Kick-off: twin-table desktop gantry dispenser for UV adhesive

Our dealers sell to small workshops that glue filters, housings and electronics in short runs. Their operators now stand idle while a machine lays the bead. We need a desktop gantry adhesive dispenser with one head and two work tables, so that one table is reloaded while the head works over the other.

**Work.** 500 mm of travel across, 300 mm front to back on each table, 100 mm up and down, reaching the bare table top. 500 mm/s across and on the tables, 250 mm/s vertically. 10 kg on each table, 5 kg on the head. The bead lies within 0.2 mm of the taught path.

**Adhesive.** One suck-back valve for adhesive at up to 6 bar, with standard Luer-lock needles. No daylight may reach the adhesive. Pot and curing lamp are the customer's; we feed the pot with air at a pressure of its own.

**First job.** End caps on pleated oil filters: caps 75 mm across, 10 mm deep, with a 22.3 mm centre bore; elements 72 mm across, 70 mm tall. Six to a load, on one table. Customers' own fixtures bolt on with M4 at 40 mm pitch.

**Safety.** If air or power fails, the valve shuts and the head stays up. The emergency stop must do the same even if the controller has hung.

**Bench.** At most 950 mm wide, 750 deep and 800 high, hoses to the pot apart. At most 70 kg. 230 V, 350 W.

**Business.** 300 a year, middle price: cost matters, but so does a machine that a dealer can repair on site with hand tools.

We have saws, lathes, machining centres, sheet-metal work, welding and 3D printing in house, and regular suppliers for castings, mouldings, extrusions, gears, springs, rubber, circuit boards, plating and paint.

---

**Who moves, and who stands still**

The operator's hands are at one table while the head works over the other. That settles the layout. If the bridge travelled over fixed tables, it would sweep over the hands, and it would have to carry its own beam and columns: about 25 kg in place of 12. So I fix the bridge and let each table run front to back on its own axis. The head only crosses and dips. A single-column arm would open up one side, but the same beam held at one end sags sixteen times as much as one held at both.

The tables stand 272 mm apart. A filter fixture is 180 wide, which leaves 92 mm between two of them. The outermost cap edge lies 218.5 mm from the middle, and the needle reaches 250. Front to back, the needle covers from 163 mm ahead of a table's centre to 137 behind it; the fixture needs 146.5 and 108.5.

**Frame**

At 300 a year I can pay for extrusion dies, but not for moulds. A cast base would need a pattern and still have every face machined. A welded steel one would distort, and eat into the 70 kg. So the base is 6063 extrusion: one section serves both sides and the rear, mitred at the back corners, with a ledge for the deck and a sole for the feet. Two 6061 cross members and an 8 mm deck tie it together.

The columns are hollow, 35 by 110 mm. Their M6 screws sit on the inner wall, and the key reaches them through 11 mm holes in the outer one. The beam is a closed box, 104 high and 95 deep. With 12 kg at mid-span, counting only its top and bottom walls, it sags 118 × 680³ / (48 × 69 000 × 2.3 × 10⁶) = 0.005 mm. Dowels set the columns, the beam and the Z housing, so a dealer can take these off and find the position again.

**One drive, four times**

I want one set of drive pieces for all four axes, as it keeps the dealer's spares few. A ball screw of 10 mm lead would have to turn at 3000 rpm for 500 mm/s, where a stepper has little torque left. A 15 mm toothed belt on a 20-tooth pulley moves 60 mm a turn, so the motor runs at 500 rpm.

- X and Y: a 1.2 N m NEMA 23 stepper gives 1200 / 9.55 = 125 N at stall. I use half, 62 N. A loaded table moves about 12 kg, so it can gain 5 m/s² and reach full speed in 0.1 s, before friction.
- Z: 1.5 N m gives 157 N, and I use 78. Slide and payload weigh 7 kg, or 69 N. A tension spring takes 4 N of that at the top and 27 N at the bottom. A spring that balanced all 69 N would drive an empty head upward, so the motor keeps the rest.

Without power the loaded head would sink. The Z motor therefore has a 2 N m power-off brake, which holds 209 N.

The belts are set to 70 N a run, so the pulley bears 140 to 200 N. The motor's own bearing is good for 75. I put a small ball bearing over the pulley, on the free end of the shaft; it takes about two thirds. The idler sits on a slide that a draw screw pulls tight, all from the open side with the cover off.

For guides, two 12 mm round shafts held only at their ends would sag 1.4 mm under the head, and 20 mm ones still 0.2. Miniature profile rails are screwed down along their whole length. Ten kilograms on the corner of a table puts about 180 N on the worst block, which is rated at 3.7 kN.

Each axis has a rubber buffer at either end that takes 2 J in 6 mm; 12 kg at 500 mm/s brings 1.5 J. The rails are long enough to keep the blocks on through that stroke. The tables' home sensors stand still and their carriages carry only a steel flag, so no wire runs to a table.

**A valve that shuts upward**

A needle that closes downward pushes its last drop out. Here the stem's head closes upward, against the underside of a PTFE seat, and makes room below it as it rises; that draws the bead back. A 25 mm air cylinder pushes it 4 mm down to open. If the air fails, a spring closes it with 48 N, against the 35 N with which 6 bar of adhesive pushes it open. Body and cap are turned from 6061 and anodised, stem and nuts are 303, and the adhesive hose is black, so light stays out.

**Fixture and tables**

The tables are anodised 6061 plate with M4 threads at 40 mm. The filter fixture is phenolic laminate with six 22 mm spigots left standing in the milling, which centre the caps by their bore. With the needle fully up, a filter on the fixture passes 18 mm below it.

**Stop, air and leads**

The stop works through a relay and its own contacts, not through the controller. It cuts the brake and the solenoid valve at once, so the brake closes and the valve shuts. The motors keep power for about 0.2 s, in which the controller brakes X and Y.

The drivers, 24 V supply and motion card sit on a folded tray in the base. Leads and hoses for the head rise in and around the left column and cross in a drag chain. Air enters through a filter-regulator and a venting shut-off valve, then splits to the dispensing valve and to a second regulator for the pot.

**Building and repairing it**

The base frame is joined first. The wired tray comes up from below and is connected from above. Then follow the columns and beam, the Z unit, and the air box. The deck, with both table drives built on it, slides in from the front. The valve and the fixture come last. Three hatches give a hand access to the fuse, the card, the drivers and the table motors' plugs.

**Check against the brief**

- Travel 500, 300 and 100 mm: met. The tip comes down to 188 mm, level with the bare table; the tolerances, still to be added up, have 1 mm before the buffer. A badly taught program can drive the needle into a fixture, until the controller gets a lowest height for each.
- Speeds: not yet shown across and on the tables; the motor's torque at 500 rpm on 24 V has to be read from its curve. Z is thin: at the top with 5 kg it has 78 − 65 = 13 N left to accelerate and to overcome friction. To be tested; if friction takes them, Z needs a stronger motor.
- Payloads: met on guides and brake.
- Bead within 0.2 mm: to be tested. There are no encoders, so a lost step shows only at the next homing; it needs encoders, or a homing for each load. The deck also sags about 0.3 mm with both tables full and midway between the cross members; a program taught with the load on meets the same sag again, but for about 0.1 mm that comes and goes as the other table is reloaded. A third cross member is to be worked out.
- Valve at 6 bar: met in strength, with 0.6 × 20 / (2 × 3) = 2 MPa at the cap's thread; tightness and the amount drawn back are to be tested. No daylight: met.
- Luer-lock needles: missed with winged hubs, which don't pass the nut's 6.9 mm bore; it must become a threaded collar.
- Pot air: met by its own regulator; as that reaches 8 bar, a 6 bar relief valve must be added.
- Power failure: met; the solenoid valve falls back to shut and the brake closes.
- Air failure: the spring has 48 − 35 = 13 N left to overcome friction in the packing and the cylinder. To be tested, and a stronger spring worked out.
- Stop with a hung controller: valve met, head missed. For 0.2 s the Z motor may still push down, at the top with 157 + 65 = 222 N against the brake's 209; the stop must cut its driver at once. X and Y may then run out against their buffers.
- Six filter caps, M4 at 40 mm: met.
- Size: 835 mm wide over the air fittings, 675 deep with the pendant's lead, and about 730 high over the hose loops with the head up: met without guards, to be checked with them.
- Mass: about 60 kg without guards, an estimate, to be weighed with them.
- Power: 11 A at 24 V is 264 W, about 300 W from the mains. To be tested.
- Repair on site: met; the drives come apart with hand tools.
- Price: not costed.

Guarding is missed: the tables run in the open, without a guard. Their thrust is at most 125 N, but the risk assessment is still to be made. Before release, interlocked guards must keep hands away from all that moves, even if the controller has hung, and still let one table be reloaded while the head works over the other. They are not yet in the model that follows, and have to fit the brief's size and the 10 kg or so that are left. Still to be worked out is how an open guard stops its own table and keeps the head away from it without the controller's help: the one stop relay cuts all four motors, and with them the work at the other table.

design.py (build123d, millimetres) builds the pieces and their assembly, and ends with product, the parts list, where each made piece names the folder of its shop programs. Its other words: bodies: what moves as one, the first standing still; joins: how the copies of a body hold; joints: a tree, each at 0 in the pose drawn; flexible: thin and springy; stops: copies that meet at the end of a range; loops: pins that close a linkage; couples: gears, screws, belts and cables; springs: their two ends; cables: drawn only; order: each copy with the way it comes from, and how far; show: about six seconds of the product at work; prop: only held or worked on; carries: the load of its use; yearly: how many are made in a year; spec: the ratings, loads, sizes and flows of such a product; drives: what moves each axis; tools: tool points with their payload. Part 1 of 5:

FILE: design.py
"""Twin-table desktop gantry adhesive dispenser: X 500, two Y of 300, Z 100, one suck-back valve."""
import math
from dataclasses import dataclass
from functools import cache

from build123d import *


# ---- Screws and their holes; those of motors, pulleys, guides, carriages and the valve's stem are set with medium threadlocker
PITCH = {3: 0.5, 4: 0.7, 5: 0.8, 6: 1.0, 8: 1.25}  # ISO 261 coarse
CLEARANCE = {3: 3.4, 4: 4.5, 5: 5.5, 6: 6.6, 8: 9}  # ISO 273 medium
COUNTERBORE = {3: 6.5, 4: 8, 5: 9.5}
CLINCH = {3: (4.2, 6.3, 1.5), 4: (5.4, 7.9, 2)}  # self-clinching nut: hole, body, height
CAP_HEAD = {3: (5.5, 2.5), 4: (7, 3), 5: (8.5, 4), 6: (10, 5)}  # ISO 4762: head, key
SMALL_KEY = {3: 2, 4: 2.5, 5: 3}  # ISO 7380 and ISO 10642
SUNK_HEAD = 2.24  # ISO 10642: head over thread diameter
G18, G18_PITCH = 9.73, 0.907  # ISO 228 G1/8
LEAD_IN = 0.5
PRESS_FIT, SLIP_FIT = -0.01, 0.02  # reamed holes for ISO 2338 dowels: each is tight in one piece and slips into the other
SLOT_FIT, SLOT_ROOM = 0.04, 1  # a milled slot for a dowel: its play across, and its room at each end
EDGE_BREAK = 0.3  # cut edges that a hand meets are chamfered so much, or the piece is tumbled
THIN, THICK, STOUT = 1.5, 2, 3  # steel sheet; the inside bend radius is one thickness

# ---- Base; its pieces count from the middle of the deck's front edge
BASE_W, BASE_D, BASE_H = 680, 540, 125
FOOT_H = 20
DECK_Z = FOOT_H + BASE_H
WEB = 8  # deck, and the webs of beam and Z housing
SIDE_H = BASE_H - THICK
SIDE_TOP, T_SLOT_X = 27, 19  # width of a side's top; its slot from the outside
SIDE_WALL, SIDE_RIB, LEDGE_W, LEDGE_T, SOLE_W, SOLE_T = 5, 10, 42, 6, 56, 8
DECK_W, DECK_D = BASE_W - 2 * SIDE_TOP - 0.6, BASE_D - SIDE_TOP - 0.3
NOSE, NOSE_TOP, NOSE_BOTTOM = 52, 32, 60
APRON, APRON_TOP = 26, 76  # the upright face under the nose
PANEL_T, END_CAP_T = 3, 4
SLOPE = math.degrees(math.atan2(NOSE_TOP, NOSE))
BUTTON_DOWN, BUTTON_X, STOP_X = 33, (-137, 116, 168, 271), 220
BUTTON_HOLE, STOP_HOLE = 19.2, 16.2
ROCKER_AT, ROCKER_CUT = (273, -APRON, -98), (28.5, 22)
CORNER_RELIEF = 3.2  # lets the rocker's square body into the milled cut-out
SOCKET_AT, SOCKET_SCREWS = (-276, -APRON, -101), 25
SOCKET_SHELL, SOCKET_CUT = (19.8, 10.7), (21, 11.6)  # IEC 60807-3 D-sub, shell E: 19.3 and 20.5 over the rounded corners
END_CAP_SCREWS = ((-6, -12), (-46, -53), (-20, -117))
CROSS_W, CROSS_H, CROSS_L, CROSS_Y = 30, 25, 650, (15, 400)
CROSS_SCREW_X, CROSS_SCREW_Y = 305.5, (-7.5, 7.5)
PANEL_SCREW_X, PANEL_SCREW_Z = (-280, -60, 60, 290), -18
FOOT_X, FOOT_Y, FOOT_NOTCH = 312, (70, 460), 54
SOLE_SCREW_X, SOLE_SCREW_Y = 318, (25, 190, 350, 500)
LIP_SCREW_X, LIP_SCREW_Y = (-230, 0, 230), (-13, 492)
DECK_REAR_V, DECK_REAR_Y, DECK_DOWEL_X = 58, 505, 158
FAN_Y, INLET_Y, SIDE_MID = 290, 362, -65
FAN, FAN_T, FAN_PITCH, FAN_BORE = 60, 25, 50, 57
INLET_CUT, INLET_SCREWS = (27.5, 32), 40  # IEC 60320 C14 with fuse
SIDE_EARTHS, FRONT_EARTH = ((292, 365), (292, 300), (292, 435)), (245, -40, -56)
LEFT_EARTH, REAR_EARTH, DECK_EARTH = (-292, 365), (60, 491), (84, 445)
MAINS_X, MAINS_CLIPS_Y = 302, (95, 165, 235)
BOOT_WALL, BOOT_STRETCH = 1.5, 1.06
ACCESS, SIDE_ACCESS_Y, REAR_ACCESS_X = (240, 60), 210, (-145, 145)  # openings for a hand
BASE_HATCH, BASE_HATCH_T, BASE_HATCH_SCREWS = (260, 100), 2, (220, 88)  # stiff enough to be tumbled
VENTS, VENT_PITCH, VENT_L, VENT_W = 19, 12, 50, 4

# ---- Electrics on the tray
TRAY_W, TRAY_D, TRAY_H, TRAY_FOOT, TRAY_Y = 540, 340, 16, 18, 235
TRAY_Z = FOOT_H + THICK + TRAY_H
TRAY_SCREWS = [(x, side * (TRAY_D / 2 + 11)) for x in (-220, 220) for side in (-1, 1)]
SUPPLY, SUPPLY_AT, SUPPLY_HOLES = (215, 115, 30), (115, -95), (150, 50)
DRIVER, DRIVER_HOLES = (75.5, 118, 34), 110
DRIVER_AT = {"z": (-205, 85), "y1": (-85, 85), "y2": (35, 85), "x": (155, 85)}
CARD, CARD_CORNER, CARD_AT, STANDOFF = (160, 100, 1.6), 2, (-170, -90), 10
CARD_SCREWS = [(x, y) for x in (-75, 0, 75) for y in (-45, 45)]
CARD_PLUGS = {"24 V": (72, -26), "0 V": (72, -20.92), "motor rail": (72, -15.84), "fan": (73, 2), "solenoid": (73, 18), "brake": (73, 31),
              "pendant": (-58, -43), "stop": (27, -43), "relay": (42, -43),
              **{f"button {k + 1}": (x, -43) for k, x in enumerate((-36, -24, -12, 12))},
              **{f"{name} home": (-64 + 14 * k, 43) for k, name in enumerate(("x", "z", "y1", "y2"))},
              **{f"{name} step": (13 + 16 * k, 43) for k, name in enumerate(DRIVER_AT)}}
# Sockets are JST XH. A lead that would do harm in another's socket has a plug of its own: JST PH or VH, or Molex Micro-Fit;
# those of the reset button and the solenoid leave the middle one of three ways empty
CARD_PITCH = {**dict.fromkeys(CARD_PLUGS, 2.5), "fan": 2, "pendant": 2, "relay": 3, "brake": 3.96, "button 3": 4, "solenoid": 7.92}
RELAY_AT, RELAY_HOLES = (-42, -90), 60
FUSE_AT, FUSE_TABS = (-245, -20), 28
TRAY_MAINS_X, TRAY_CLIPS_Y = 262, (-150, -110)
EARTH_AT, EARTH_STUD, TAG_T = (252, 10), 4, 0.8

# ---- Bridge
COLUMN_W, COLUMN_D, COLUMN_FRONT, COLUMN_TOP = 35, 110, 400, 513
COLUMN_WALL, KEY_HOLE = 6, 11
COLUMN_X, COLUMN_Y = (BASE_W + COLUMN_W) / 2, COLUMN_FRONT + COLUMN_D / 2
COLUMN_L = COLUMN_TOP - DECK_Z + SIDE_H
COLUMN_LINE, CAP_SCREW = 42, 49
COLUMN_SCREWS = [(COLUMN_Y + y, z) for y in (-30, 30) for z in (-21, -109)]
COLUMN_DOWELS = [(COLUMN_Y, z) for _, z in COLUMN_SCREWS[:2]]
CABLE_WAY, BEAM_CABLE_WAY, GROMMET, GROMMET_Y = 26, (COLUMN_Y + 5, 435), 20, 23
HOSE_X, HOSE_CLIPS_Z, CLIP_SCREW, CLIP_BAND = -352, (90, 280, 470), 11, 1.2
BEAM_Z, BEAM_H, BEAM_BACK = 461, 104, 82
BEAM_WALL, BEAM_REAR_WALL = 5, 5
BEAM_SCREWS = [(v, w) for v in (-44, 44) for w in (-8, -60)]
BEAM_DOWELS, BEAM_BOSS = ((-44, -19), (44, -19)), 25
WINDOW, WINDOW_U, HATCH, HATCH_SCREWS = (126, 62), 271.5, (134, 88), (110, 76)
COVER_W, BEAM_COVER_T, BEAM_COVER_LINE = 82, 3, 32
COVER_SCREW, BEAM_COVER_SCREW_X = 16, 370

# ---- The belt axis, four times: u along the travel, v across, w up from the web
RAIL_V, RAIL_W, RAIL_H, RAIL_PITCH, RAIL_SINK = 30, 12, 8, 25, 4.5  # miniature rail 12
BLOCK_L, BLOCK_W, BLOCK_H, BLOCK_HOLES = 45.4, 27, 13, 20
SEAT_V, SEAT_STOCK, SHOULDER_W, SHOULDER_H, SHOULDER_END = 15, 0.5, 2, 1.5, 30
MOTOR, MOTOR_L, MOTOR_HOLES, MOTOR_PILOT, MOTOR_FLANGE, SHAFT, SHAFT_L = 56.4, 56, 47.14, 38.1, 5, 8, 33.5  # NEMA 23
SHAFT_FLAT = (5, 20)
Z_MOTOR_L, BRAKE_D, BRAKE_L = 65, 50, 35
# A belt is set to 70 N a run, so that none goes slack at the rated force. The pulley then bears 140 to 200 N,
# of which the steady bearing takes two thirds; the motor's own bearing, good for 75 N, is left with 65 at most.
BELT_PITCH, BELT_W, BELT_MID, TEETH = 3, 15, 11.5, 20  # HTD 3M
PITCH_R = TEETH * BELT_PITCH / (2 * math.pi)
BELT_BACK, BELT_LAND, BELT_TIP = PITCH_R + 0.8, PITCH_R - 0.38, PITCH_R - 1.53
PULLEY_L, FLANGE_D, FLANGE_T, HUB_L, SET_SCREW_W = 19, 23, 1.2, 7.5, -0.3
PULLEY_W = BELT_MID - PULLEY_L / 2
STEADY_BEARING = (SHAFT, 14, 4)  # ball bearing MR148
STEADY_W, STEADY_FOOT, STEADY_SCREWS, STEADY_GRIP = 25, (13, 27.5), ((23, -8), (23, 8)), 18
STEADY_ROOF = PULLEY_W + PULLEY_L + 0.5
BEARING, IDLER_BORE = (5, 11, 5), 9.5  # ball bearing 685
BEARING_SEAT, JOURNAL = BEARING[1] - 0.01, BEARING[0] - 0.01  # M7 for the ring that turns, g6 for the one that stands
SPACER_D, SPACER_BORE, SPACER_L = 7, 5.1, PULLEY_L - 2 * BEARING[2]
AXLE_D, AXLE_SPIGOT, AXLE_SPIGOT_L, AXLE_THREAD = 12, 8, 12, 8
TAKE_UP, SLACKEN = 3, 7  # the idler's travel outward and inward; a belt passes the flanges at 5.5
TENSION_SLIDE, TENSION_W, TENSION_H = (-27, 7), 22, 10
LUG_U, LUG_T, LUG_W, LUG_H, LUG_SCREW, LUG_SLOT = -18, 10, 24, 13, 7, 5
ANCHOR_T, DRAW_SCREW_W = 8, 7
ANCHOR_U = LUG_U - LUG_T / 2 - TAKE_UP - ANCHOR_T / 2
BRIDGE_TOP, TUNNEL, COVER_IN, COVER_T, EAR_TOP = 25, 20, 26, 2, 33
NOTCH_L, NOTCH_W = 24, 28
CLAMP_L, CLAMP_H, CLAMP_BACK, CLAMP_FACE = 48, 16, -4, 9.2
CLAMP_SCREWS, TOOTH_GAP = ((-18, 2.5), (18, 2.5)), (2, 1.2)
CLAMP_EAR, CLAMP_RELIEF, CLAMP_HEEL = (18, BRIDGE_TOP - TUNNEL), (-0.5, 4), 10.3
STRAP_SCREWS = ((-4.5, 1.5), (4.5, 1.5))  # at 0.4 N m they press the strap on the belt with 300 N
CLAMP_WINDOW, CLAMP_WINDOW_V = (23, 22, 3.5), 5
BUMPER_D, BUMPER_L, BUMPER_PLATE, BUMPER_STUD, BUMPER_W = 15, 15, 1.5, 10, 16.5
OVERTRAVEL, BUMPER_STROKE = 1, 6  # at 110 N/mm a bumper takes 2 J in its stroke; 12 kg at 500 mm/s bring 1.5
BUMPER_POST, BUMPER_POST_SCREWS = (18, 20, 22.5), ((-4, -6), (-4, 6))
SENSOR_GAP, SENSOR_H, SENSOR_SCREWS, SENSOR_LEAD = 12, 12.5, ((9.5, -3.5), (9.5, 3.5)), (19, 2)
FLAG_SCREWS, FLAG_W = (8, 14.5), 16.5
EAR_V, EAR_T = 49, 10


@dataclass(frozen=True)
class BeltAxis:
    travel: float
    rail: float  # length of a rail
    seat: float  # height of the rail seats
    idler: float
    motor: float
    carriage: float  # length of the carriage
    blocks: float  # distance between the blocks on a rail
    home: int  # the end, and the side, that has the sensor
    motor_l: float = MOTOR_L
    torque: float = 1200  # the motor's holding torque, N mm
    bumper_v: float = 27
    post_w: float = 1  # height of the face that the bumpers' posts stand on
    post_turn: float = 0

    def rail_screws(self):
        count = int((self.rail - 10) // RAIL_PITCH) + 1
        return [((k - (count - 1) / 2) * RAIL_PITCH, v, self.seat) for v in (-RAIL_V, RAIL_V) for k in range(count)]

    def block_places(self):
        return grid(self.blocks, 2 * RAIL_V)

    def block_screws(self):
        return [(u + du, v + dv) for u, v in self.block_places() for du, dv in grid(BLOCK_HOLES, BLOCK_HOLES)]

    def motor_screws(self):
        return [(self.motor + u, v) for u, v in grid(MOTOR_HOLES, MOTOR_HOLES)]

    def bumpers(self):
        """The foot of each post, under its bumper's stud; x points away from the carriage."""
        reach = (self.travel + self.carriage) / 2 + OVERTRAVEL + BUMPER_L
        return [Pos(end * reach, -self.home * self.bumper_v, self.post_w) * Rot(0, 0, 90 - 90 * end) for end in (-1, 1)]

    def posts(self):
        return [foot * Pos(BUMPER_POST[0] / 2, 0) * Rot(0, 0, self.post_turn) for foot in self.bumpers()]

    def post_screws(self):
        return [tuple((post * Pos(*screw)).position) for post in self.posts() for screw in BUMPER_POST_SCREWS]

    def sensor(self, u=0, v=0, w=0):
        return self.home * ((self.travel + self.carriage) / 2 + SENSOR_GAP + u), self.home * (RAIL_V + v), self.seat + w

    def belt(self):
        return round(2 * (self.motor - self.idler) + TEETH * BELT_PITCH)


X_AXIS = BeltAxis(travel=500, rail=618, seat=1, idler=-300, motor=301.5, carriage=104, blocks=56, home=-1, post_turn=180)
Y_AXIS = BeltAxis(travel=300, rail=418, seat=5, idler=-205, motor=206, carriage=104, blocks=56, home=-1, bumper_v=43, post_w=0)
Z_AXIS = BeltAxis(travel=100, rail=210, seat=1, idler=-113, motor=121, carriage=124, blocks=47, home=1, motor_l=Z_MOTOR_L, torque=1500)
X_AT, Z_AT, Y_AT = -87, -5, (-34, -136)  # where the carriages stand, from mid-travel
BEAM_Y = COLUMN_FRONT + COVER_IN

# ---- Y units
Y_X, Y_MID = (-136, 136), 275
Y_COVER_W, Y_COVER_L = 124, 502
Y_SKIRT, Y_COVER_SCREW = 15, (57, 22)
END_FOOT, END_SCREW_U, END_SCREW_V = 14, 260, 46.5
BED_W, BED_L, BED_WEB = 90, 456, 2.5
BED_SCREWS = [(u, v) for u in (-175, -50, 50, 175) for v in (-40.5, 40.5)]
BED_DOWELS = ((-150, -19.5), (150, -19.5))
BED_NOTCH, BED_CORNER = (90, 27), (212, 32, 5)  # room for the pulleys, and for the bumpers' posts
SADDLE_W, SADDLE_EAR, SADDLE_FOOT = 144, 9, 3
SADDLE_ARM = COVER_IN + COVER_T - Y_SKIRT - 2
TABLE, TABLE_PITCH, TABLE_SCREW = (154, 200, 10), 40, 30
TABLE_EAR = (SADDLE_W - SADDLE_EAR) / 2
TABLE_DOWELS = ((-TABLE_EAR, 0), (TABLE_EAR, 0))
FIXTURE_DOWELS = ((TABLE[0] / 2 + 2, -70), (TABLE[0] / 2 + 2, 70), (0, -TABLE[1] / 2 - 2))  # they are pushed against two edges of the table
TABLE_Z = DECK_Z + EAR_TOP + TABLE[2]
FIXTURE, FIXTURE_Y, NEST_PITCH, NEST_D, NEST_H, NEST_CHAMFER = (180, 255, 10), -19, (90, 82), 22, 4, 0.8
FILTER_D, FILTER_H, FILTER_BORE, PLEATS, FILTER_CAP_D, FILTER_CAP_H = 72, 70, 32, 56, 75, 10
FILTER_CORE_RIM, FILTER_CORE_T = 45, 0.6
POST_AT, POST_D, POST_H = (261, 157), 13, 20

# ---- Z unit and head
Z_Y, Z_MID, Z_BOTTOM, Z_TOP, Z_W = 348, 470, 303, 631, 102
Z_WALL, Z_LEG_V, Z_LEG, Z_BOLT_V = 4, 37, 24, 42
WALL_TOP = 13
X_EAR_TOP = BEAM_Y - Z_Y - Z_LEG
END_BLOCK_T, END_BLOCK_SCREW = 12, 31
SPRING_V, SPRING_W, SPRING_TOP, SPRING_TAIL, SPRING_POST, POST_THREAD = 20, -16, 87, -91, 6, 6
SPRING_D, SPRING_WIRE, SPRING_COILS, SPRING_FREE = 14, 1.3, 62, 105  # 0.23 N/mm, 4 to 27 N; 880 MPa in the hooks
SPRING_L = SPRING_TOP - Z_AT - SPRING_TAIL - SPRING_POST
HOOD_D, HOOD_H, HOOD_SCREWS = 106, 70, ((9, -26), (9, -58))
BRACKET_X, BRACKET_SCREWS = (-12, 34), ((-2, -42), (22, -42))
HEAD, HEAD_TOP, HEAD_ROWS = (114, 208, 8), 70, (-54, -18, 18, 54)
HEAD_SPARE = [(x, z) for x in (-33, 33) for z in (-51, -91, -131)]
HEAD_Y, SLIDE_Z = Z_Y - EAR_TOP, Z_MID + Z_AT
MOUNT, MOUNT_TOP, MOUNT_SCREWS = (59, 78, 10), -82, ((-24, -93), (24, -93))
MOUNT_SPARE = ((13, -100), (25, -105), (13, -109), (25, -136), (25, -146))
SOLENOID_AT, SOLENOID_SCREWS = (-22.5, 39), ((-4, -20), (8, 20))

# ---- Valve; heights count from the clamp's shelf
VALVE_Y, VALVE_Z, VALVE_TURN = 262, 324, -20
VALVE_D, SHELF, SHELF_HOLE = 26, 8, 21
CAP_D = VALVE_D - 0.05  # slip fit in the clamp
HOLDER_W, HOLDER_H, HOLDER_FRONT, HOLDER_GAP, HOLDER_SLIT = 49, 28, 18, 5, (-1, 2)
HOLDER_BACK = HEAD_Y - HEAD[2] - MOUNT[2] - VALVE_Y
HOLDER_SCREWS, PINCH_SCREW = ((-10, 12), (10, 12)), (18.5, 15)
SEAM, FLATS_Z, FLATS = 49, (24, 36), 23  # the cap is tightened on the body's shoulder, metal to metal
VALVE_FLANGE, VALVE_FLANGE_T, VALVE_TOP, INLET_Z, INLET_FACE = 46, 6, 140, 104, 11
SEAT_D, SEAT_Z, SEAT_H, SEAT_BORE, SEAT_CONE, CHAMBER, CHAMBER_Z = 16, 32, 6.5, 7.5, 1.5, 13.5, 11
PACKING_D, PACKING_H, PACKING_Z = 10.5, 5, 118
O_RING, O_RING_ROOM = (6, 1.5), (8.5, 2)  # squeezed 17%
OUTLET_RING, OUTLET_RING_ROOM = (11, 1.5), (14, 1.2)  # squeezed 20%
SEAT_RING, SEAT_GROOVE, SEAT_RING_Z = (13, 1.5), (13.6, 2), 2.5  # squeezed 20%; the land above it bears on the body's nose
STEM_HEAD, STEM_HEAD_TOP, STEM_HEAD_L, DRIVER_SLOT = 11.5, 7, 14, 1.5
STEM_HEAD_RIM, STEM_HEAD_TAIL = 3, 8
# Without air the spring shuts the valve with 48 N; 6 bar of adhesive open it with 35 at most
VALVE_SPRING_D, VALVE_SPRING_WIRE, VALVE_SPRING_COILS, VALVE_SPRING_FREE = 12, 1.4, 6, 30  # 4.7 N/mm
BODY_BORE, BODY_BORE_Z, BODY_THREAD_Z, STEM_GUIDE, GLAND_BORE, GLAND_THREAD = 10, 112, 40, 6.3, 10.5, 8.5
CAP_BORE_Z, CAP_THREAD_Z, OUTLET_THREAD, ADAPTER_BORE, LUER_BORE, PILLAR_BORE = 37.5, 39.3, 10, 4, 2, 5.3
PILLAR_D, PILLAR_L, CYLINDER_PLATE_T = 8, 26, 6
CYLINDER, CYLINDER_L, CYLINDER_PORTS = 40, 39, (10, 32)
CYLINDER_HOLES, ROD_OUT, ROD_THREAD = 26, 6, 12  # face of ISO 21287, bore 25: four M5, and M6 in the rod
CYLINDER_Z = VALVE_TOP + PILLAR_L + CYLINDER_PLATE_T
CYLINDER_STROKE, RESERVE = 5, 1  # the stem is set so that its head seats before the piston is home
STROKE, ROD_Z = CYLINDER_STROKE - RESERVE, CYLINDER_Z - ROD_OUT - RESERVE
STEM_D, STEM_THREAD, STEM_IN_ROD, STEM_SETTING, STEM_NUT = 6, 6, 8, 14, 3
STEM_Z = SEAT_Z + SEAT_CONE + (SEAT_BORE - STEM_HEAD_TOP) / 2
STEM_L = ROD_Z + STEM_IN_ROD - STEM_Z
VALVE_SPRING_L = STEM_Z - STEM_HEAD_RIM - CHAMBER_Z
ADAPTER_AF, GLAND_AF, NEEDLE_NUT_L, NEEDLE_L = 17, 14, 21, 67
ADAPTER_STUD, ADAPTER_HEX, ADAPTER_L = 8, 7, 21
LUER_D, LUER_MOUTH, LUER_L, LUER_TAPER = 4, 4.3, 8, 0.06  # ISO 80369-7 Luer cone and socket
NEEDLE_HUB, NEEDLE_FLANGE, NUT_BORE = 6.6, (7.8, 2), 6.9  # ISO 80369-7: the hub is 6.73 at most, its lugs 7.73 at least
NEEDLE_Z = round((LUER_MOUTH - LUER_D) / LUER_TAPER) - LUER_L - ADAPTER_L
NUT_LIP = NEEDLE_Z - NEEDLE_FLANGE[1] + SHELF  # from the nut's top

# ---- Air box, filter-regulator, chain, pendant
BOX, BOX_Z = (81, 110, 206), 308
GAUGE_Z, REGULATOR_Z, THROTTLE_Z = 165, 98, 32
GAUGE_HOLE, GAUGE_SCREW_R, REGULATOR_HOLE, THROTTLE_HOLE = 43, 26.5, 30.5, 12.5
BOX_SCREWS = [(y, z) for y in (25, 85) for z in (62, 135)]
LID_FLANGE, LID_SCREW, LID_REAR, LID_BOTTOM = 16, 10.5, (40, 166), (30, 80)
BOX_TUBE, BOX_GROMMET = (-17, 55), 16
PORT_DEPTH, BACK_PORT = 34, 54  # of regulator and shut-off valve, behind the front
TEE_L, TEE_BRANCH, TEE_TURN = 24, (18, 12), 125
POT_OUTLET, POT_OUTLET_D, POT_OUTLET_ENDS, POT_HOSE_X = (-23, 162), 14, (-14, 12), -366
FILTER_AT = (-410, COLUMN_Y, 171)
FILTER_SHELF, FILTER_BRACKET_W, FILTER_SCREWS = 21, 44, ((-13, 24), (13, 24))
CHAIN_PITCH, CHAIN_H, CHAIN_W, CHAIN_WALL, CHAIN_Y, CHAIN_START = 21, 20, 40, 4, 486, -283
CHAIN_HEADINGS = (0,) * 20 + (11, 35, 55, 80, 93, 114, 130, 145, 166, 176, 186, 193, 195, 196, 197, 197, 197)
CHAIN_END, CHAIN_SCREWS, CHAIN_PIN = 38, ((28, -10), (28, 10)), 4
CHAIN_LYING = 14  # so many links never leave the beam, and count as part of the frame
PENDANT_AT, PENDANT_TURN, PENDANT_H, PENDANT_SEAM = (-296, 10), -5, 33, 12
PENDANT_EDGE = ((38, 0, 8), (38, 88, 50), (55, 122, 30), (55, 192, 18))
PLUG_L = 42

UP, DOWN, LEFT, RIGHT, FRONT, BACK = (0, 0, 1), (0, 0, -1), (-1, 0, 0), (1, 0, 0), (0, -1, 0), (0, 1, 0)
CUT = Mode.SUBTRACT


# ======== Features

def grid(x, y):
    return [(i * x / 2, j * y / 2) for i in (-1, 1) for j in (-1, 1)]


def polar(r, angle):
    return r * math.cos(math.radians(angle)), r * math.sin(math.radians(angle))


def facing(way, points, x=None):
    """Places whose z points along way."""
    return [Plane(p, x_dir=x or (BACK if way[0] else RIGHT), z_dir=way).location for p in points]


def level(z, points, way=UP):
    return facing(way, [(*p[:2], z) for p in points])


def block(x0, x1, y0, y1, z0, z1, mode=Mode.ADD):
    with Locations(((x0 + x1) / 2, (y0 + y1) / 2, (z0 + z1) / 2)):
        Box(abs(x1 - x0), abs(y1 - y0), abs(z1 - z0), mode=mode)


def rod(d, z0, z1, places=(Location(),), mode=Mode.ADD):
    with Locations(*[p * Pos(0, 0, (z0 + z1) / 2) for p in places]):
        Cylinder(d / 2, abs(z1 - z0), mode=mode)


def pad(sketch, z0, z1, place=Location(), mode=Mode.ADD):
    """Extrudes a sketch from z0 to z1 of a place."""
    extrude(place * Pos(0, 0, z0) * sketch, amount=z1 - z0, dir=Plane(place).z_dir, mode=mode)


def rounded(x, y, r):
    with BuildSketch() as sketch:
        RectangleRounded(x, y, r)
    return sketch.sketch


def slot(length, width):
    with BuildSketch() as sketch:
        SlotOverall(length, width)
    return sketch.sketch


def hexagon(flats):
    with BuildSketch() as sketch:
        RegularPolygon(flats / 2, 6, major_radius=False)
    return sketch.sketch


def outline(corners, r=0):
    """A sketch through corners (x, y) or (x, y, radius); r rounds those that give no radius."""
    with BuildSketch() as sketch:
        Polygon(*[c[:2] for c in corners], align=None)
        for x, y, radius in [(*c, r)[:3] for c in corners]:
            if radius:
                fillet(sketch.vertices().sort_by_distance((x, y, 0))[0], radius)
    return sketch.sketch


def both_sides(half):
    return [*half, *[(-c[0], *c[1:]) for c in reversed(half)]]


def turned(corners, place=Location(), mode=Mode.ADD):
    """Revolves corners (diameter, z) or (diameter, z, radius) about z of a place."""
    revolve(place * Plane.XZ.location * outline([(c[0] / 2, *c[1:]) for c in corners]), Axis.Z.located(place), mode=mode)


def drill(places, d, depth):
    rod(d, -depth, 0, places, CUT)


def tap(places, m, depth, blind=True):
    drill(places, m, depth)
    if blind:
        drill(places, m - PITCH[m], depth + 2 * PITCH[m])


def ream(places, d, depth, play):
    drill(places, d + play, depth)


def hole_and_slot(places, d, depth):
    """For two dowels far apart along x: a reamed hole locates the piece, and a slot in line with it keeps it from turning."""
    ream(places[:1], d, depth, SLIP_FIT)
    pad(slot(d + SLOT_FIT + 2 * SLOT_ROOM, d + SLOT_FIT), -depth, 0, places[1], CUT)


def blind_ream(places, d, depth):
    """A tight hole for a dowel that goes in so deep; the drill goes on past the reamer."""
    ream(places, d, depth, PRESS_FIT)
    drill(places, d - 0.2, depth + 1)


def pointed_ream(places, d, depth, play):
    """A blind hole that is reamed down to the drill's point."""
    for place in places:
        turned([(0, 0), (d + play, 0), (d + play, -depth), (0, -depth - 0.3 * d)], place, CUT)


def clinch_holes(places, m, t):
    drill(places, CLINCH[m][0], t)


def counterbore(places, m, depth, sink):
    drill(places, CLEARANCE[m], depth)
    drill(places, COUNTERBORE[m], sink)


def countersink(places, m, depth):
    drill(places, CLEARANCE[m], depth)
    head = SUNK_HEAD * m / 2
    with Locations(*places):
        Cone(m / 2, head, head - m / 2, align=(Align.CENTER, Align.CENTER, Align.MAX), mode=CUT)


def break_mouths(places, d):
    with Locations(*places):
        Cone(d / 2, d / 2 + EDGE_BREAK, EDGE_BREAK, align=(Align.CENTER, Align.CENTER, Align.MAX), mode=CUT)


def lead_in(z, d):
    turned([(0, z), (d + 2 * LEAD_IN, z), (d, z - LEAD_IN), (0, z - LEAD_IN)], mode=CUT)


def folded(path, t):
    """The section of a strip that is bent square at each corner of path; the metal lies to the left."""
    ways = [(Vector(b) - Vector(a)).normalized() for a, b in zip(path, path[1:])]
    right, left = [], []
    for p, a, b in zip(path, [ways[0], *ways], [*ways, ways[-1]]):
        turn = round(a.cross(b).Z)
        across = Vector(UP).cross(a + b if turn else a) * t
        right.append((*p, {0: 0, 1: 2 * t, -1: t}[turn]))
        left.append((p[0] + across.X, p[1] + across.Y, {0: 0, 1: t, -1: 2 * t}[turn]))
    return outline(right + left[::-1])


ALONG_X = Plane.YZ.location  # a sketch in y and z, extruded along x
ALONG_Y = Plane.XZ.location  # a sketch in x and z, extruded along -y


def mirrored(sketch, hand):
    return sketch if hand > 0 else sketch.mirror(Plane.YZ)


def seat_holes(axis, depth):
    """Threads for rails and sensor."""
    tap(facing(UP, [*axis.rail_screws(), *[axis.sensor(*p) for p in SENSOR_SCREWS]]), 3, depth, blind=False)


def lug_screws(u):
    return [(u, side * LUG_SCREW) for side in (-1, 1)]


def web_holes(axis, place=Location()):
    """Motor seat, the tensioner's slots, threads for steady, anchor and posts, and the sensor's lead hole, from behind the web."""
    through, travel = WEB + 4, TAKE_UP + SLACKEN
    behind = lambda points: [place * p for p in level(-WEB, points, DOWN)]
    drill(behind([(axis.motor, 0)]), MOTOR_PILOT + 0.1, through)  # slip fit on the NEMA 23 pilot
    tap(behind([*axis.motor_screws(), *axis.post_screws(), *lug_screws(axis.idler + ANCHOR_U)]), 4, through, blind=False)
    tap(behind(around((axis.motor, 0), STEADY_SCREWS)), 3, through, blind=False)
    drill(behind([axis.sensor(*SENSOR_LEAD)]), 8, through)
    middle = place * Pos(axis.idler + travel / 2 - TAKE_UP, 0)
    pad(slot(AXLE_D + 0.2 + travel, AXLE_D + 0.2), -WEB, 0, middle, CUT)
    for screw in lug_screws(LUG_U):
        pad(slot(LUG_SLOT + travel, LUG_SLOT), -WEB, 0, middle * Pos(*screw), CUT)


def shoulder_ends(axis):
    for start, end in ((axis.motor - SHOULDER_END, axis.rail), (-axis.rail / 2, -axis.rail)):
        block(start, end, -RAIL_V, RAIL_V, axis.seat, axis.seat + SHOULDER_H, CUT)


def seats(axis, edge, floor=0, stock=0):
    """Corners of the two rail seats and the shoulder, from +v to -v."""
    top, rail = axis.seat + stock, RAIL_V - RAIL_W / 2
    plain = [(edge, top), (SEAT_V, top), (SEAT_V, floor)]
    high = axis.seat + SHOULDER_H
    shoulder = [plain[0], (rail + stock, top, 0), (rail + stock, high, 0), (rail - SHOULDER_W, high), (rail - SHOULDER_W, axis.seat), (SEAT_V, axis.seat), plain[2]]
    plus, minus = (shoulder, plain) if axis.home < 0 else (plain, shoulder)
    return [*plus, *[(-c[0], *c[1:]) for c in reversed(minus)]]


# ======== Base

def on_slope(x):
    return Rot(SLOPE, 0, 0) * Pos(x, -BUTTON_DOWN)


def front_skin():
    return [(0, 0, 0.5), (-NOSE, -NOSE_TOP, 8), (-NOSE, -NOSE_BOTTOM, 10), (-APRON, -APRON_TOP, 4), (-APRON, -BASE_H, 1)]


def front_section():
    """Cross-section of the front extrusion: a wall, two ribs for threads and one screw boss."""
    drop, lift = PANEL_T / math.cos(math.radians(SLOPE)), 1.7
    with BuildSketch() as section:
        add(outline([*front_skin(), (PANEL_T - APRON, -BASE_H), (PANEL_T - APRON, -SIDE_H), (-6, -SIDE_H), (-6, SOLE_T - SIDE_H),
                     (-15, SOLE_T - SIDE_H), (PANEL_T - APRON, -111.5), (PANEL_T - APRON, lift - APRON_TOP, 7),
                     (-40, -63.8, 2), (-40, -48, 3), (PANEL_T - NOSE, -48, 2), (PANEL_T - NOSE, -NOSE_TOP - lift, 5),
                     (-10, -drop - 10 * NOSE_TOP / NOSE), (-10, -16, 2), (-8, -24, 2), (0, -24)], 0.5))
    return section.sketch


def make_front_panel():
    half = BASE_W / 2 - END_CAP_T
    with BuildPart() as panel:
        pad(front_section(), -half, half, ALONG_X)
        drill([on_slope(x) for x in BUTTON_X], BUTTON_HOLE, PANEL_T + 1)
        drill([on_slope(STOP_X)], STOP_HOLE, PANEL_T + 1)
        rocker, socket = facing(FRONT, [ROCKER_AT, SOCKET_AT])
        pad(rounded(*ROCKER_CUT, 1), -PANEL_T - 0.5, 0, rocker, CUT)
        drill([rocker * Pos(x, y) for x, y in grid(*[side - 2.2 for side in ROCKER_CUT])], CORNER_RELIEF, PANEL_T + 0.5)
        pad(d_shell(*SOCKET_CUT), -PANEL_T - 0.5, 0, socket, CUT)
        tap([socket * Pos(side * SOCKET_SCREWS / 2, 0) for side in (-1, 1)], 3, PANEL_T, blind=False)
        tap(facing(BACK, [(x, 0, PANEL_SCREW_Z) for x in PANEL_SCREW_X]), 4, 11, blind=False)
        tap(facing(BACK, [FRONT_EARTH]), 4, 6.5)
        tap(level(-SIDE_H, [(x, LIP_SCREW_Y[0]) for x in LIP_SCREW_X], DOWN), 4, SOLE_T + 1, blind=False)
        for end in (-1, 1):
            tap(facing((end, 0, 0), [(end * half, y, z) for y, z in END_CAP_SCREWS]), 3, 8)
    return panel.part


def make_front_end_cap(hand):
    with BuildPart() as cap:
        pad(outline([*front_skin(), (0, -BASE_H, 0.5)]), 0, -hand * END_CAP_T, ALONG_X)
        countersink(facing((hand, 0, 0), [(0, y, z) for y, z in END_CAP_SCREWS]), 3, END_CAP_T)
    return cap.part


def side_section():
    """Cross-section of the sides and the rear: T-slot on top, a ledge for the deck, a sole for the feet."""
    t_slot = [(x - T_SLOT_X, z) for x, z in both_sides([(3, 0), (3, -2), (5.5, -2), (5.5, -6)])]
    return outline([(0, -SIDE_H), (0, 0, 1.5), *t_slot, (-SIDE_TOP, 0), (-SIDE_TOP, -WEB, 0.2), (-LEDGE_W, -WEB), (-LEDGE_W, -WEB - LEDGE_T),
                    (-SIDE_RIB, -WEB - LEDGE_T, 2), (-SIDE_RIB, -28, 2), (-SIDE_WALL, -32, 2), (-SIDE_WALL, -98, 2), (-SIDE_RIB, -102, 2),
                    (-SIDE_RIB, SOLE_T - SIDE_H, 2), (-SOLE_W, SOLE_T - SIDE_H), (-SOLE_W, -SIDE_H)], 0.5)


def access(place):
    pad(rounded(*ACCESS, 8), -SIDE_WALL, 0, place, CUT)
    tap([place * Pos(*screw) for screw in grid(*BASE_HATCH_SCREWS)], 4, SIDE_RIB, blind=False)


def make_side(hand):
    inward = lambda x: hand * (x - BASE_W / 2)
    outside = lambda points: facing((hand, 0, 0), [(0, y, z) for y, z in points])
    with BuildPart() as side:
        pad(mirrored(side_section(), hand), -BASE_D, 0, ALONG_Y)
        split(bisect_by=Plane((0, BASE_D, 0), z_dir=(hand, -1, 0)))
        countersink(level(-WEB, [(inward(CROSS_SCREW_X), y + dy) for y in CROSS_Y for dy in CROSS_SCREW_Y]), 5, LEDGE_T)
        tap(level(-SIDE_H, [(inward(FOOT_X), y) for y in FOOT_Y], DOWN), 8, SOLE_T, blind=False)
        tap(level(-SIDE_H, [(inward(SOLE_SCREW_X), y) for y in SOLE_SCREW_Y], DOWN), 4, SOLE_T, blind=False)
        tap(outside(COLUMN_SCREWS), 6, SIDE_RIB, blind=False)
        ream(outside(COLUMN_DOWELS), 6, SIDE_RIB, PRESS_FIT)
        drill(outside([(COLUMN_Y, SIDE_MID)]), CABLE_WAY, SIDE_WALL)
        if hand > 0:
            drill(outside([(FAN_Y, SIDE_MID)]), FAN_BORE, SIDE_WALL)
            drill(outside([(FAN_Y + y, SIDE_MID + z) for y, z in grid(FAN_PITCH, FAN_PITCH)]), CLEARANCE[4], SIDE_WALL)
            pad(rounded(*INLET_CUT, 2), -SIDE_WALL, 0, outside([(INLET_Y, SIDE_MID)])[0], CUT)
            tap(outside([(INLET_Y + end * INLET_SCREWS / 2, SIDE_MID) for end in (-1, 1)]), 3, SIDE_WALL, blind=False)
            tap(level(-SIDE_H, [(inward(x), y) for x, y in SIDE_EARTHS], DOWN), 4, SOLE_T, blind=False)
            tap(level(-SIDE_H, [(inward(MAINS_X - CLIP_SCREW), y) for y in MAINS_CLIPS_Y], DOWN), 4, SOLE_T, blind=False)
        else:
            access(outside([(SIDE_ACCESS_Y, SIDE_MID)])[0])
            tap(level(-SIDE_H, [(inward(-LEFT_EARTH[0]), LEFT_EARTH[1])], DOWN), 4, SOLE_T, blind=False)
    return side.part


def beside_y_units(v):
    return [x + side * v for x in Y_X for side in (-1, 1)]


def make_rear_panel():
    with BuildPart() as rear:
        pad(side_section(), -BASE_W / 2, BASE_W / 2, ALONG_X)
        for end in (-1, 1):
            split(bisect_by=Plane((end * BASE_W / 2, 0, 0), z_dir=(-end, 1, 0)))
        for x in Y_X:  # room for the Y motors
            pad(rounded(MOTOR + 14, 27, 5), -WEB - LEDGE_T, -WEB, Pos(x, -LEDGE_W), CUT)
        tap(level(-SIDE_H, [(x, LIP_SCREW_Y[1] - BASE_D) for x in LIP_SCREW_X], DOWN), 4, SOLE_T, blind=False)
        for place in facing(BACK, [(x, 0, SIDE_MID) for x in REAR_ACCESS_X]):
            access(place)
        tap(level(-SIDE_H, [(REAR_EARTH[0], REAR_EARTH[1] - BASE_D)], DOWN), 4, SOLE_T, blind=False)
        tap(level(-WEB, [(x, DECK_REAR_Y - BASE_D) for x in beside_y_units(DECK_REAR_V)]), 4, LEDGE_T, blind=False)
        tap(level(0, [(x, Y_MID + END_SCREW_U - BASE_D) for x in beside_y_units(END_SCREW_V)]), 4, 8)
    return rear.part


def make_cross_member():
    with BuildPart() as bar:
        block(-CROSS_L / 2, CROSS_L / 2, -CROSS_W / 2, CROSS_W / 2, -CROSS_H, 0)
        for end in (-1, 1):
            block(end * (BASE_W / 2 - LEDGE_W - 0.5), end * CROSS_L / 2, -CROSS_W, CROSS_W, -LEDGE_T, 0, CUT)
            tap(level(-LEDGE_T, [(end * CROSS_SCREW_X, y) for y in CROSS_SCREW_Y]), 5, 12)
        tap(level(0, [(x, 0) for x in (*Y_X, *beside_y_units(END_SCREW_V), *beside_y_units(DECK_REAR_V))]), 4, 10)
        drill(facing(BACK, [(x, CROSS_W / 2, PANEL_SCREW_Z + WEB) for x in PANEL_SCREW_X]), CLEARANCE[4], CROSS_W)
        ream(level(0, [(side * DECK_DOWEL_X, 0) for side in (-1, 1)]), 6, CROSS_H, PRESS_FIT)
    return bar.part


def deck_screws():
    return [*[(x, CROSS_Y[0]) for x in Y_X], *[(x, y) for x in beside_y_units(DECK_REAR_V) for y in (CROSS_Y[1], DECK_REAR_Y)]]


def deck_dowels():
    return [(side * DECK_DOWEL_X, CROSS_Y[0]) for side in (-1, 1)]


def y_frame(x, z=0):
    return Plane((x, Y_MID, z), x_dir=BACK, z_dir=UP).location


def make_deck():
    with BuildPart() as deck:
        block(-DECK_W / 2, DECK_W / 2, 0.2, DECK_D, -WEB, 0)
        countersink(level(0, deck_screws()), 4, WEB)
        drill(level(0, [(x, Y_MID - END_SCREW_U) for x in beside_y_units(END_SCREW_V)]), CLEARANCE[4], WEB)
        tap(level(0, [POST_AT]), 6, WEB, blind=False)
        tap(level(0, [DECK_EARTH]), 4, WEB, blind=False)
        hole_and_slot(level(0, deck_dowels()), 6, WEB)
        for x in Y_X:
            web_holes(Y_AXIS, y_frame(x))
            tap([y_frame(x) * p for p in level(0, BED_SCREWS)], 4, WEB, blind=False)
            ream([y_frame(x) * p for p in level(0, BED_DOWELS)], 4, WEB, PRESS_FIT)
    return deck.part


def make_base_hatch():
    with BuildPart() as hatch:
        with BuildSketch():
            RectangleRounded(*BASE_HATCH, 4)
            with GridLocations(VENT_PITCH, 0, VENTS, 1):
                SlotOverall(VENT_L, VENT_W, rotation=90, mode=CUT)
        extrude(amount=BASE_HATCH_T)
        drill(level(BASE_HATCH_T, grid(*BASE_HATCH_SCREWS)), CLEARANCE[4], BASE_HATCH_T)
    return hatch.part


def bottom_screws():
    return [*[(side * SOLE_SCREW_X, y) for side in (-1, 1) for y in SOLE_SCREW_Y], *[(x, y) for x in LIP_SCREW_X for y in LIP_SCREW_Y]]


def feet():
    return [(side * FOOT_X, y) for side in (-1, 1) for y in FOOT_Y]


def make_bottom_panel():
    lip, half = BASE_W / 2 - END_CAP_T - 0.5, BASE_W / 2 - 0.5
    with BuildPart() as panel:
        pad(outline(both_sides([(lip, PANEL_T - APRON + 1), (lip, 0.5), (half, 0.5), (half, BASE_D - 0.5)]), 1), 0, THICK)
        drill(level(THICK, [*bottom_screws(), *[(x, y + TRAY_Y) for x, y in TRAY_SCREWS]]), CLEARANCE[4], THICK)
        for x, y in feet():  # it comes off past the feet
            pad(slot(2 * FOOT_NOTCH, FOOT_NOTCH), 0, THICK, Pos(x + math.copysign(FOOT_NOTCH / 2, x), y), CUT)
    return panel.part


def around(centre, offsets):
    return [(centre[0] + x, centre[1] + y) for x, y in offsets]


def driver_screws():
    return [(x, y + end * DRIVER_HOLES / 2) for x, y in DRIVER_AT.values() for end in (-1, 1)]


def relay_screws():
    return around(RELAY_AT, [(0, -RELAY_HOLES / 2), (0, RELAY_HOLES / 2)])


def tray_nuts():
    return [*driver_screws(), *relay_screws(), FUSE_AT, *[(TRAY_MAINS_X - CLIP_SCREW, y) for y in TRAY_CLIPS_Y]]


def make_tray():
    half, foot = TRAY_D / 2, THICK - TRAY_H
    with BuildPart() as tray:
        pad(folded(both_sides([(half + TRAY_FOOT, foot), (half, foot), (half, 0)]), THICK), -TRAY_W / 2, TRAY_W / 2, ALONG_X)
        clinch_holes(level(foot, TRAY_SCREWS), 4, THICK)
        drill(level(0, around(SUPPLY_AT, grid(*SUPPLY_HOLES))), CLEARANCE[4], THICK)
        clinch_holes(level(0, tray_nuts()), 4, THICK)
        clinch_holes(level(0, around(CARD_AT, CARD_SCREWS)), 3, THICK)
        drill(level(0, [EARTH_AT]), EARTH_STUD, THICK)
    return tray.part


def make_motion_card():
    with BuildPart() as card:
        pad(rounded(*CARD[:2], CARD_CORNER), 0, CARD[2])
        drill(level(CARD[2], CARD_SCREWS), 3.2, CARD[2])
    return card.part


def stud(m, length):
    """Corners of a threaded end that hangs under z = 0, with its chamfer and relief."""
    root, relief = round(m - 1.5 * PITCH[m], 1), round(2 * PITCH[m], 1)
    return [(0, -length), (root, -length), (m, (m - root) / 2 - length), (m, -relief), (root, -relief), (root, 0)]


def deck_post_profile():
    return [*stud(6, WEB), (POST_D, 0), (POST_D, 8), (POST_D - 3, 8), (POST_D - 3, 11), (POST_D, 11), (POST_D, POST_H - 3), (POST_D - 5, POST_H), (0, POST_H)]


def make_deck_post():
    with BuildPart() as post:
        turned(deck_post_profile())
    return post.part


# ======== Bridge

def column_section():
    x, y = COLUMN_W / 2, COLUMN_D / 2
    lines = [c for at in (-COLUMN_LINE, COLUMN_LINE) for c in ((x, at - 1.2), (x - 0.9, at), (x, at + 1.2))]
    with BuildSketch() as section:
        add(outline(both_sides([(x, -y, 1.5), *lines, (x, y, 1.5)]), 0.4))
        RectangleRounded(COLUMN_W - 2 * COLUMN_WALL, 2 * CAP_SCREW - 9, 4, mode=CUT)
    return section.sketch


def column_bolts():
    """y and z of the eight bolts that hold a column to the base and the beam."""
    return [*[(y, DECK_Z + z) for y, z in COLUMN_SCREWS], *[(BEAM_Y - w, BEAM_Z + v) for v, w in BEAM_SCREWS]]


def column_dowels():
    return [*[(y, DECK_Z + z) for y, z in COLUMN_DOWELS], *[(BEAM_Y - w, BEAM_Z + v) for v, w in BEAM_DOWELS]]


def make_column(hand):
    on = lambda side, points: facing((side, 0, 0), [(side * COLUMN_W / 2, y - COLUMN_Y, z - COLUMN_TOP) for y, z in points])
    with BuildPart() as column:
        pad(column_section(), -COLUMN_L, 0)
        drill(on(-hand, column_bolts()), CLEARANCE[6], COLUMN_WALL)
        drill(on(hand, column_bolts()), KEY_HOLE, COLUMN_WALL)  # the key reaches the bolts through these
        break_mouths(on(hand, column_bolts()), KEY_HOLE)
        ream(on(-hand, column_dowels()), 6, COLUMN_WALL, SLIP_FIT)
        drill(on(-hand, [(COLUMN_Y, DECK_Z + SIDE_MID), BEAM_CABLE_WAY]), CABLE_WAY, COLUMN_WALL)
        tap(level(0, [(0, -CAP_SCREW), (0, CAP_SCREW)]), 4, 10)
        tap(facing(FRONT, [(hand * (BEAM_COVER_SCREW_X - COLUMN_X), -COLUMN_D / 2, BEAM_Z + z - COLUMN_TOP) for z in (-COVER_SCREW, COVER_SCREW)]), 4, 8.5)
        if hand < 0:
            tap(on(hand, [(COLUMN_FRONT + y, BOX_Z + z) for y, z in BOX_SCREWS]), 4, COLUMN_WALL, blind=False)
            tap(on(hand, [(COLUMN_Y + y, FILTER_AT[2] + FILTER_SHELF + z) for y, z in FILTER_SCREWS]), 4, COLUMN_WALL, blind=False)
            tap(facing(BACK, [(HOSE_X - CLIP_SCREW + COLUMN_X, COLUMN_D / 2, z - COLUMN_TOP) for z in HOSE_CLIPS_Z]), 4, 7)
    return column.part


def make_column_cap(hand):
    with BuildPart() as cap:
        pad(rounded(COLUMN_W, COLUMN_D, 1.5), 0, THIN)
        drill(level(THIN, [(0, -CAP_SCREW), (0, CAP_SCREW)]), CLEARANCE[4], THIN)
        if hand < 0:
            drill(level(THIN, [(0, GROMMET_Y)]), GROMMET, THIN)
    return cap.part

def beam_section(stock=0):
    half, inner, rear = BEAM_H / 2, BEAM_H / 2 - BEAM_WALL, BEAM_REAR_WALL - BEAM_BACK
    boss, bolt = inner - 9, BEAM_SCREWS[1][1]
    with BuildSketch() as section:
        add(outline([(-inner, WALL_TOP), (-half, WALL_TOP, 2), (-half, -BEAM_BACK, 2), (half, -BEAM_BACK, 2), (half, WALL_TOP, 2), (inner, WALL_TOP),
                     (inner, 0), (inner - 6, 0), *seats(X_AXIS, inner - 6, stock=stock), (6 - inner, 0), (-inner, 0)], 0.4))
        add(outline(both_sides([(boss, -WEB), (boss, -BEAM_BOSS, 4), (inner, -BEAM_BOSS), (inner, bolt + 6), (boss, bolt + 6, 4), (boss, bolt - 6, 4), (inner, bolt - 6),
                                (inner, rear)]), 1.5), mode=CUT)
    return section.sketch


def hatch_screws():
    return [screw for end in (-1, 1) for screw in around((end * WINDOW_U, 0), grid(*HATCH_SCREWS))]


def make_beam():
    with BuildPart() as beam:
        pad(beam_section(), -BASE_W / 2, BASE_W / 2, ALONG_X)
        seat_holes(X_AXIS, WEB + X_AXIS.seat)
        web_holes(X_AXIS)
        shoulder_ends(X_AXIS)
        tap(facing(BACK, [(CHAIN_START - u, BEAM_H / 2, BEAM_Y - CHAIN_Y - v) for u, v in CHAIN_SCREWS]), 4, BEAM_WALL, blind=False)
        tap(level(-BEAM_BACK, hatch_screws(), DOWN), 3, BEAM_REAR_WALL, blind=False)
        for end in (-1, 1):
            pad(rounded(*WINDOW, 5.5), -BEAM_BACK, BEAM_REAR_WALL - BEAM_BACK, Pos(end * WINDOW_U, 0), CUT)
            tap(facing((end, 0, 0), [(end * BASE_W / 2, v, w) for v, w in BEAM_SCREWS]), 6, 12)
            pointed_ream(facing((end, 0, 0), [(end * BASE_W / 2, v, w) for v, w in BEAM_DOWELS]), 6, 11, PRESS_FIT)
    return beam.part


def beam_cover_section():
    line = [(BEAM_COVER_LINE + 1, BEAM_COVER_T), (BEAM_COVER_LINE, BEAM_COVER_T - 0.7), (BEAM_COVER_LINE - 1, BEAM_COVER_T)]
    return outline(both_sides([(COVER_W / 2, 0), (COVER_W / 2, BEAM_COVER_T, 2), *line]), 0.4)


def make_beam_cover():
    half = BASE_W / 2 + COLUMN_W
    with BuildPart() as cover:
        pad(beam_cover_section(), -half, half, ALONG_X)
        drill(level(BEAM_COVER_T, grid(2 * BEAM_COVER_SCREW_X, 2 * COVER_SCREW)), CLEARANCE[4], BEAM_COVER_T)
    return cover.part


def make_beam_hatch():
    with BuildPart() as hatch:
        pad(rounded(*HATCH, 3), 0, THIN)
        drill(level(THIN, grid(*HATCH_SCREWS)), CLEARANCE[3], THIN)
    return hatch.part


# ======== Pieces that the four axes share

def make_idler_spacer():
    with BuildPart() as spacer:
        rod(SPACER_D, 0, SPACER_L)
        rod(SPACER_BORE, 0, SPACER_L, mode=CUT)
    return spacer.part


def idler_axle_profile():
    journal, clip = JOURNAL, PULLEY_W + PULLEY_L + 0.1  # groove for DIN 6799 3.2
    return [(0, -AXLE_SPIGOT_L), (AXLE_SPIGOT - 1, -AXLE_SPIGOT_L), (AXLE_SPIGOT, 0.5 - AXLE_SPIGOT_L), (AXLE_SPIGOT, -WEB), (AXLE_D, -WEB),
            (AXLE_D, 1.4 - LEAD_IN), (AXLE_D - 2 * LEAD_IN, 1.4), (6.6, 1.4), (6.6, PULLEY_W),
            (journal, PULLEY_W), (journal, clip), (3.2, clip), (3.2, clip + 0.65), (journal, clip + 0.65), (journal, clip + 1.8), (journal - 0.8, clip + 2.2),
            (0, clip + 2.2)]


def make_idler_axle():
    with BuildPart() as axle:
        turned(idler_axle_profile())
        tap(level(-AXLE_SPIGOT_L, [(0, 0)], DOWN), 4, AXLE_THREAD)
    return axle.part


def make_tension_slide():
    with BuildPart() as slide:
        block(*TENSION_SLIDE, -TENSION_W / 2, TENSION_W / 2, -TENSION_H, 0)
        tap(level(0, lug_screws(LUG_U)), 4, TENSION_H, blind=False)
        drill([Location()], CLEARANCE[4], TENSION_H)
        drill([Location()], AXLE_SPIGOT + 0.1, AXLE_SPIGOT_L - WEB + 0.5)  # slip fit
        lead_in(0, AXLE_SPIGOT + 0.1)
    return slide.part


def make_tension_lug():
    """Its two screws clamp the web between it and the slide; the draw screw pulls both along."""
    with BuildPart() as lug:
        block(-LUG_T / 2, LUG_T / 2, -LUG_W / 2, LUG_W / 2, 0, LUG_H)
        drill(level(LUG_H, lug_screws(0)), CLEARANCE[4], LUG_H)
        tap(facing(LEFT, [(-LUG_T / 2, 0, DRAW_SCREW_W)]), 4, LUG_T, blind=False)
    return lug.part


def make_tension_anchor():
    with BuildPart() as anchor:
        block(-ANCHOR_T / 2, ANCHOR_T / 2, -LUG_W / 2, LUG_W / 2, 0, LUG_H)
        drill(level(LUG_H, lug_screws(0)), CLEARANCE[4], LUG_H)
        drill(facing(LEFT, [(-ANCHOR_T / 2, 0, DRAW_SCREW_W)]), CLEARANCE[4], ANCHOR_T)
    return anchor.part


def make_pulley_steady():
    """Carries the bearing for the free end of the motor's shaft, which centres it."""
    top, (near, far), half = STEADY_ROOF + STEADY_BEARING[2], STEADY_FOOT, STEADY_W / 2
    with BuildPart() as steady:
        pad(outline([(-half, -half, 10), (far, -half, 1), (far, half, 1), (-half, half, 10)]), 0, top)
        block(-half, near, -half, half, 0, STEADY_ROOF, CUT)
        ream(level(top, [(0, 0)]), STEADY_BEARING[1], STEADY_BEARING[2], PRESS_FIT)
        lead_in(top, STEADY_BEARING[1] + PRESS_FIT)
        counterbore(level(top, STEADY_SCREWS), 3, top, top - STEADY_GRIP)
    return steady.part


def make_bumper_post():
    length, width, height = BUMPER_POST
    with BuildPart() as post:
        block(-length / 2, length / 2, -width / 2, width / 2, 0, height)
        drill(level(height, BUMPER_POST_SCREWS), CLEARANCE[4], height)
        tap(facing(LEFT, [(-length / 2, 0, BUMPER_W)]), 4, length, blind=False)
    return post.part


def clamp_grooves():
    return [k * BELT_PITCH - CLAMP_L / 2 for k in range(CLAMP_L // BELT_PITCH + 1)]


def clamp_outline():
    width, height = CLAMP_EAR
    return outline(both_sides([(CLAMP_L / 2, -CLAMP_H), (CLAMP_L / 2, 0), (width / 2, 0, 2.2), (width / 2, height, 1)]))


def strap_screws(v):
    return facing(BACK, [(u, v, w) for u, w in STRAP_SCREWS])


def make_belt_clamp():
    floor = CLAMP_FACE - TOOTH_GAP[1]
    with BuildPart() as clamp:
        pad(clamp_outline(), -CLAMP_HEEL, -CLAMP_BACK, ALONG_Y)
        block(-CLAMP_L, CLAMP_L, CLAMP_FACE, CLAMP_HEEL, -CLAMP_H, 0, CUT)
        block(-CLAMP_L, CLAMP_L, floor, CLAMP_HEEL, *CLAMP_RELIEF, CUT)
        for u in clamp_grooves():  # HTD 3M tooth gaps
            pad(slot(2 * TOOTH_GAP[1], TOOTH_GAP[0]), -CLAMP_H, CLAMP_RELIEF[0], Pos(u, CLAMP_FACE) * Rot(0, 0, 90), CUT)
        tap(level(0, CLAMP_SCREWS), 3, 9)
        tap(strap_screws(floor), 3, floor - CLAMP_BACK, blind=False)
    return clamp.part


def make_belt_strap():
    """It rocks on the clamp's heel, so that its screws squeeze a thick belt and a thin one alike."""
    with BuildPart() as strap:
        pad(clamp_outline(), -STOUT, 0, ALONG_Y)
        drill(strap_screws(STOUT), CLEARANCE[3], STOUT)
    return strap.part


def make_home_flag():
    with BuildPart() as flag:
        pad(folded([(0, 18), (0, -0.5), (15, -0.5)], 1), -3.2, 3.2)
        block(7, 15, -0.5, 0.5, -7.5, 0)
        drill(facing(RIGHT, [(1, v, 0) for v in FLAG_SCREWS]), CLEARANCE[3], 1)
    return flag.part


def carriage_features(axis):
    """Belt tunnel, notches that pass the pulleys, a window for the belt clamp's ear, and the holes for blocks, clamp and flag."""
    under, half = axis.seat + BLOCK_H, axis.carriage / 2
    block(-half, half, -NOTCH_W / 2, NOTCH_W / 2, under, TUNNEL, CUT)
    pad(rounded(*CLAMP_WINDOW), under, BRIDGE_TOP, Pos(0, CLAMP_WINDOW_V), CUT)
    for end in (-1, 1):
        pad(rounded(2 * NOTCH_L, NOTCH_W, 7), 0, BRIDGE_TOP, Pos(end * half, 0), CUT)
    counterbore(level(BRIDGE_TOP, axis.block_screws()), 3, BRIDGE_TOP - under, 4)
    countersink(level(BRIDGE_TOP, CLAMP_SCREWS), 3, BRIDGE_TOP - TUNNEL)
    tap(facing((axis.home, 0, 0), [(axis.home * half, axis.home * (RAIL_V + v), axis.seat + FLAG_W) for v in FLAG_SCREWS]), 3, 6)


def channel(axis, top):
    """A plate with two ears that reach round the edges of the cover."""
    outer, inner = EAR_V + EAR_T / 2, EAR_V - EAR_T / 2
    pad(outline(both_sides([(outer, axis.seat + BLOCK_H), (outer, top), (inner, top), (inner, BRIDGE_TOP)])), -axis.carriage / 2, axis.carriage / 2, ALONG_X)


def make_x_carriage():
    with BuildPart() as carriage:
        channel(X_AXIS, X_EAR_TOP)
        carriage_features(X_AXIS)
        tap(level(X_EAR_TOP, grid(2 * Z_BOLT_V, 2 * EAR_V)), 5, 13)
        blind_ream(level(X_EAR_TOP, [(0, -EAR_V), (0, EAR_V)]), 5, 10)
    return carriage.part


def make_z_slide():
    under, end = Z_AXIS.seat + BLOCK_H, -Z_AXIS.carriage / 2
    with BuildPart() as slide:
        channel(Z_AXIS, EAR_TOP)
        carriage_features(Z_AXIS)
        tail = [(SPRING_TAIL - 6, NOTCH_W / 2, 3), (SPRING_TAIL - 6, SPRING_V + 6, 3), (end, SPRING_V + 6, 7), (end, SPRING_V + 16), (end + 1, SPRING_V + 16),
                (end + 1, NOTCH_W / 2)]
        pad(outline(tail), under, BRIDGE_TOP)
        counterbore(level(BRIDGE_TOP, [(SPRING_TAIL, SPRING_V)]), 3, BRIDGE_TOP - under, 4)
        tap(level(EAR_TOP, [(u, v) for u in HEAD_ROWS for v in (-EAR_V, EAR_V)]), 4, 10)
    return slide.part
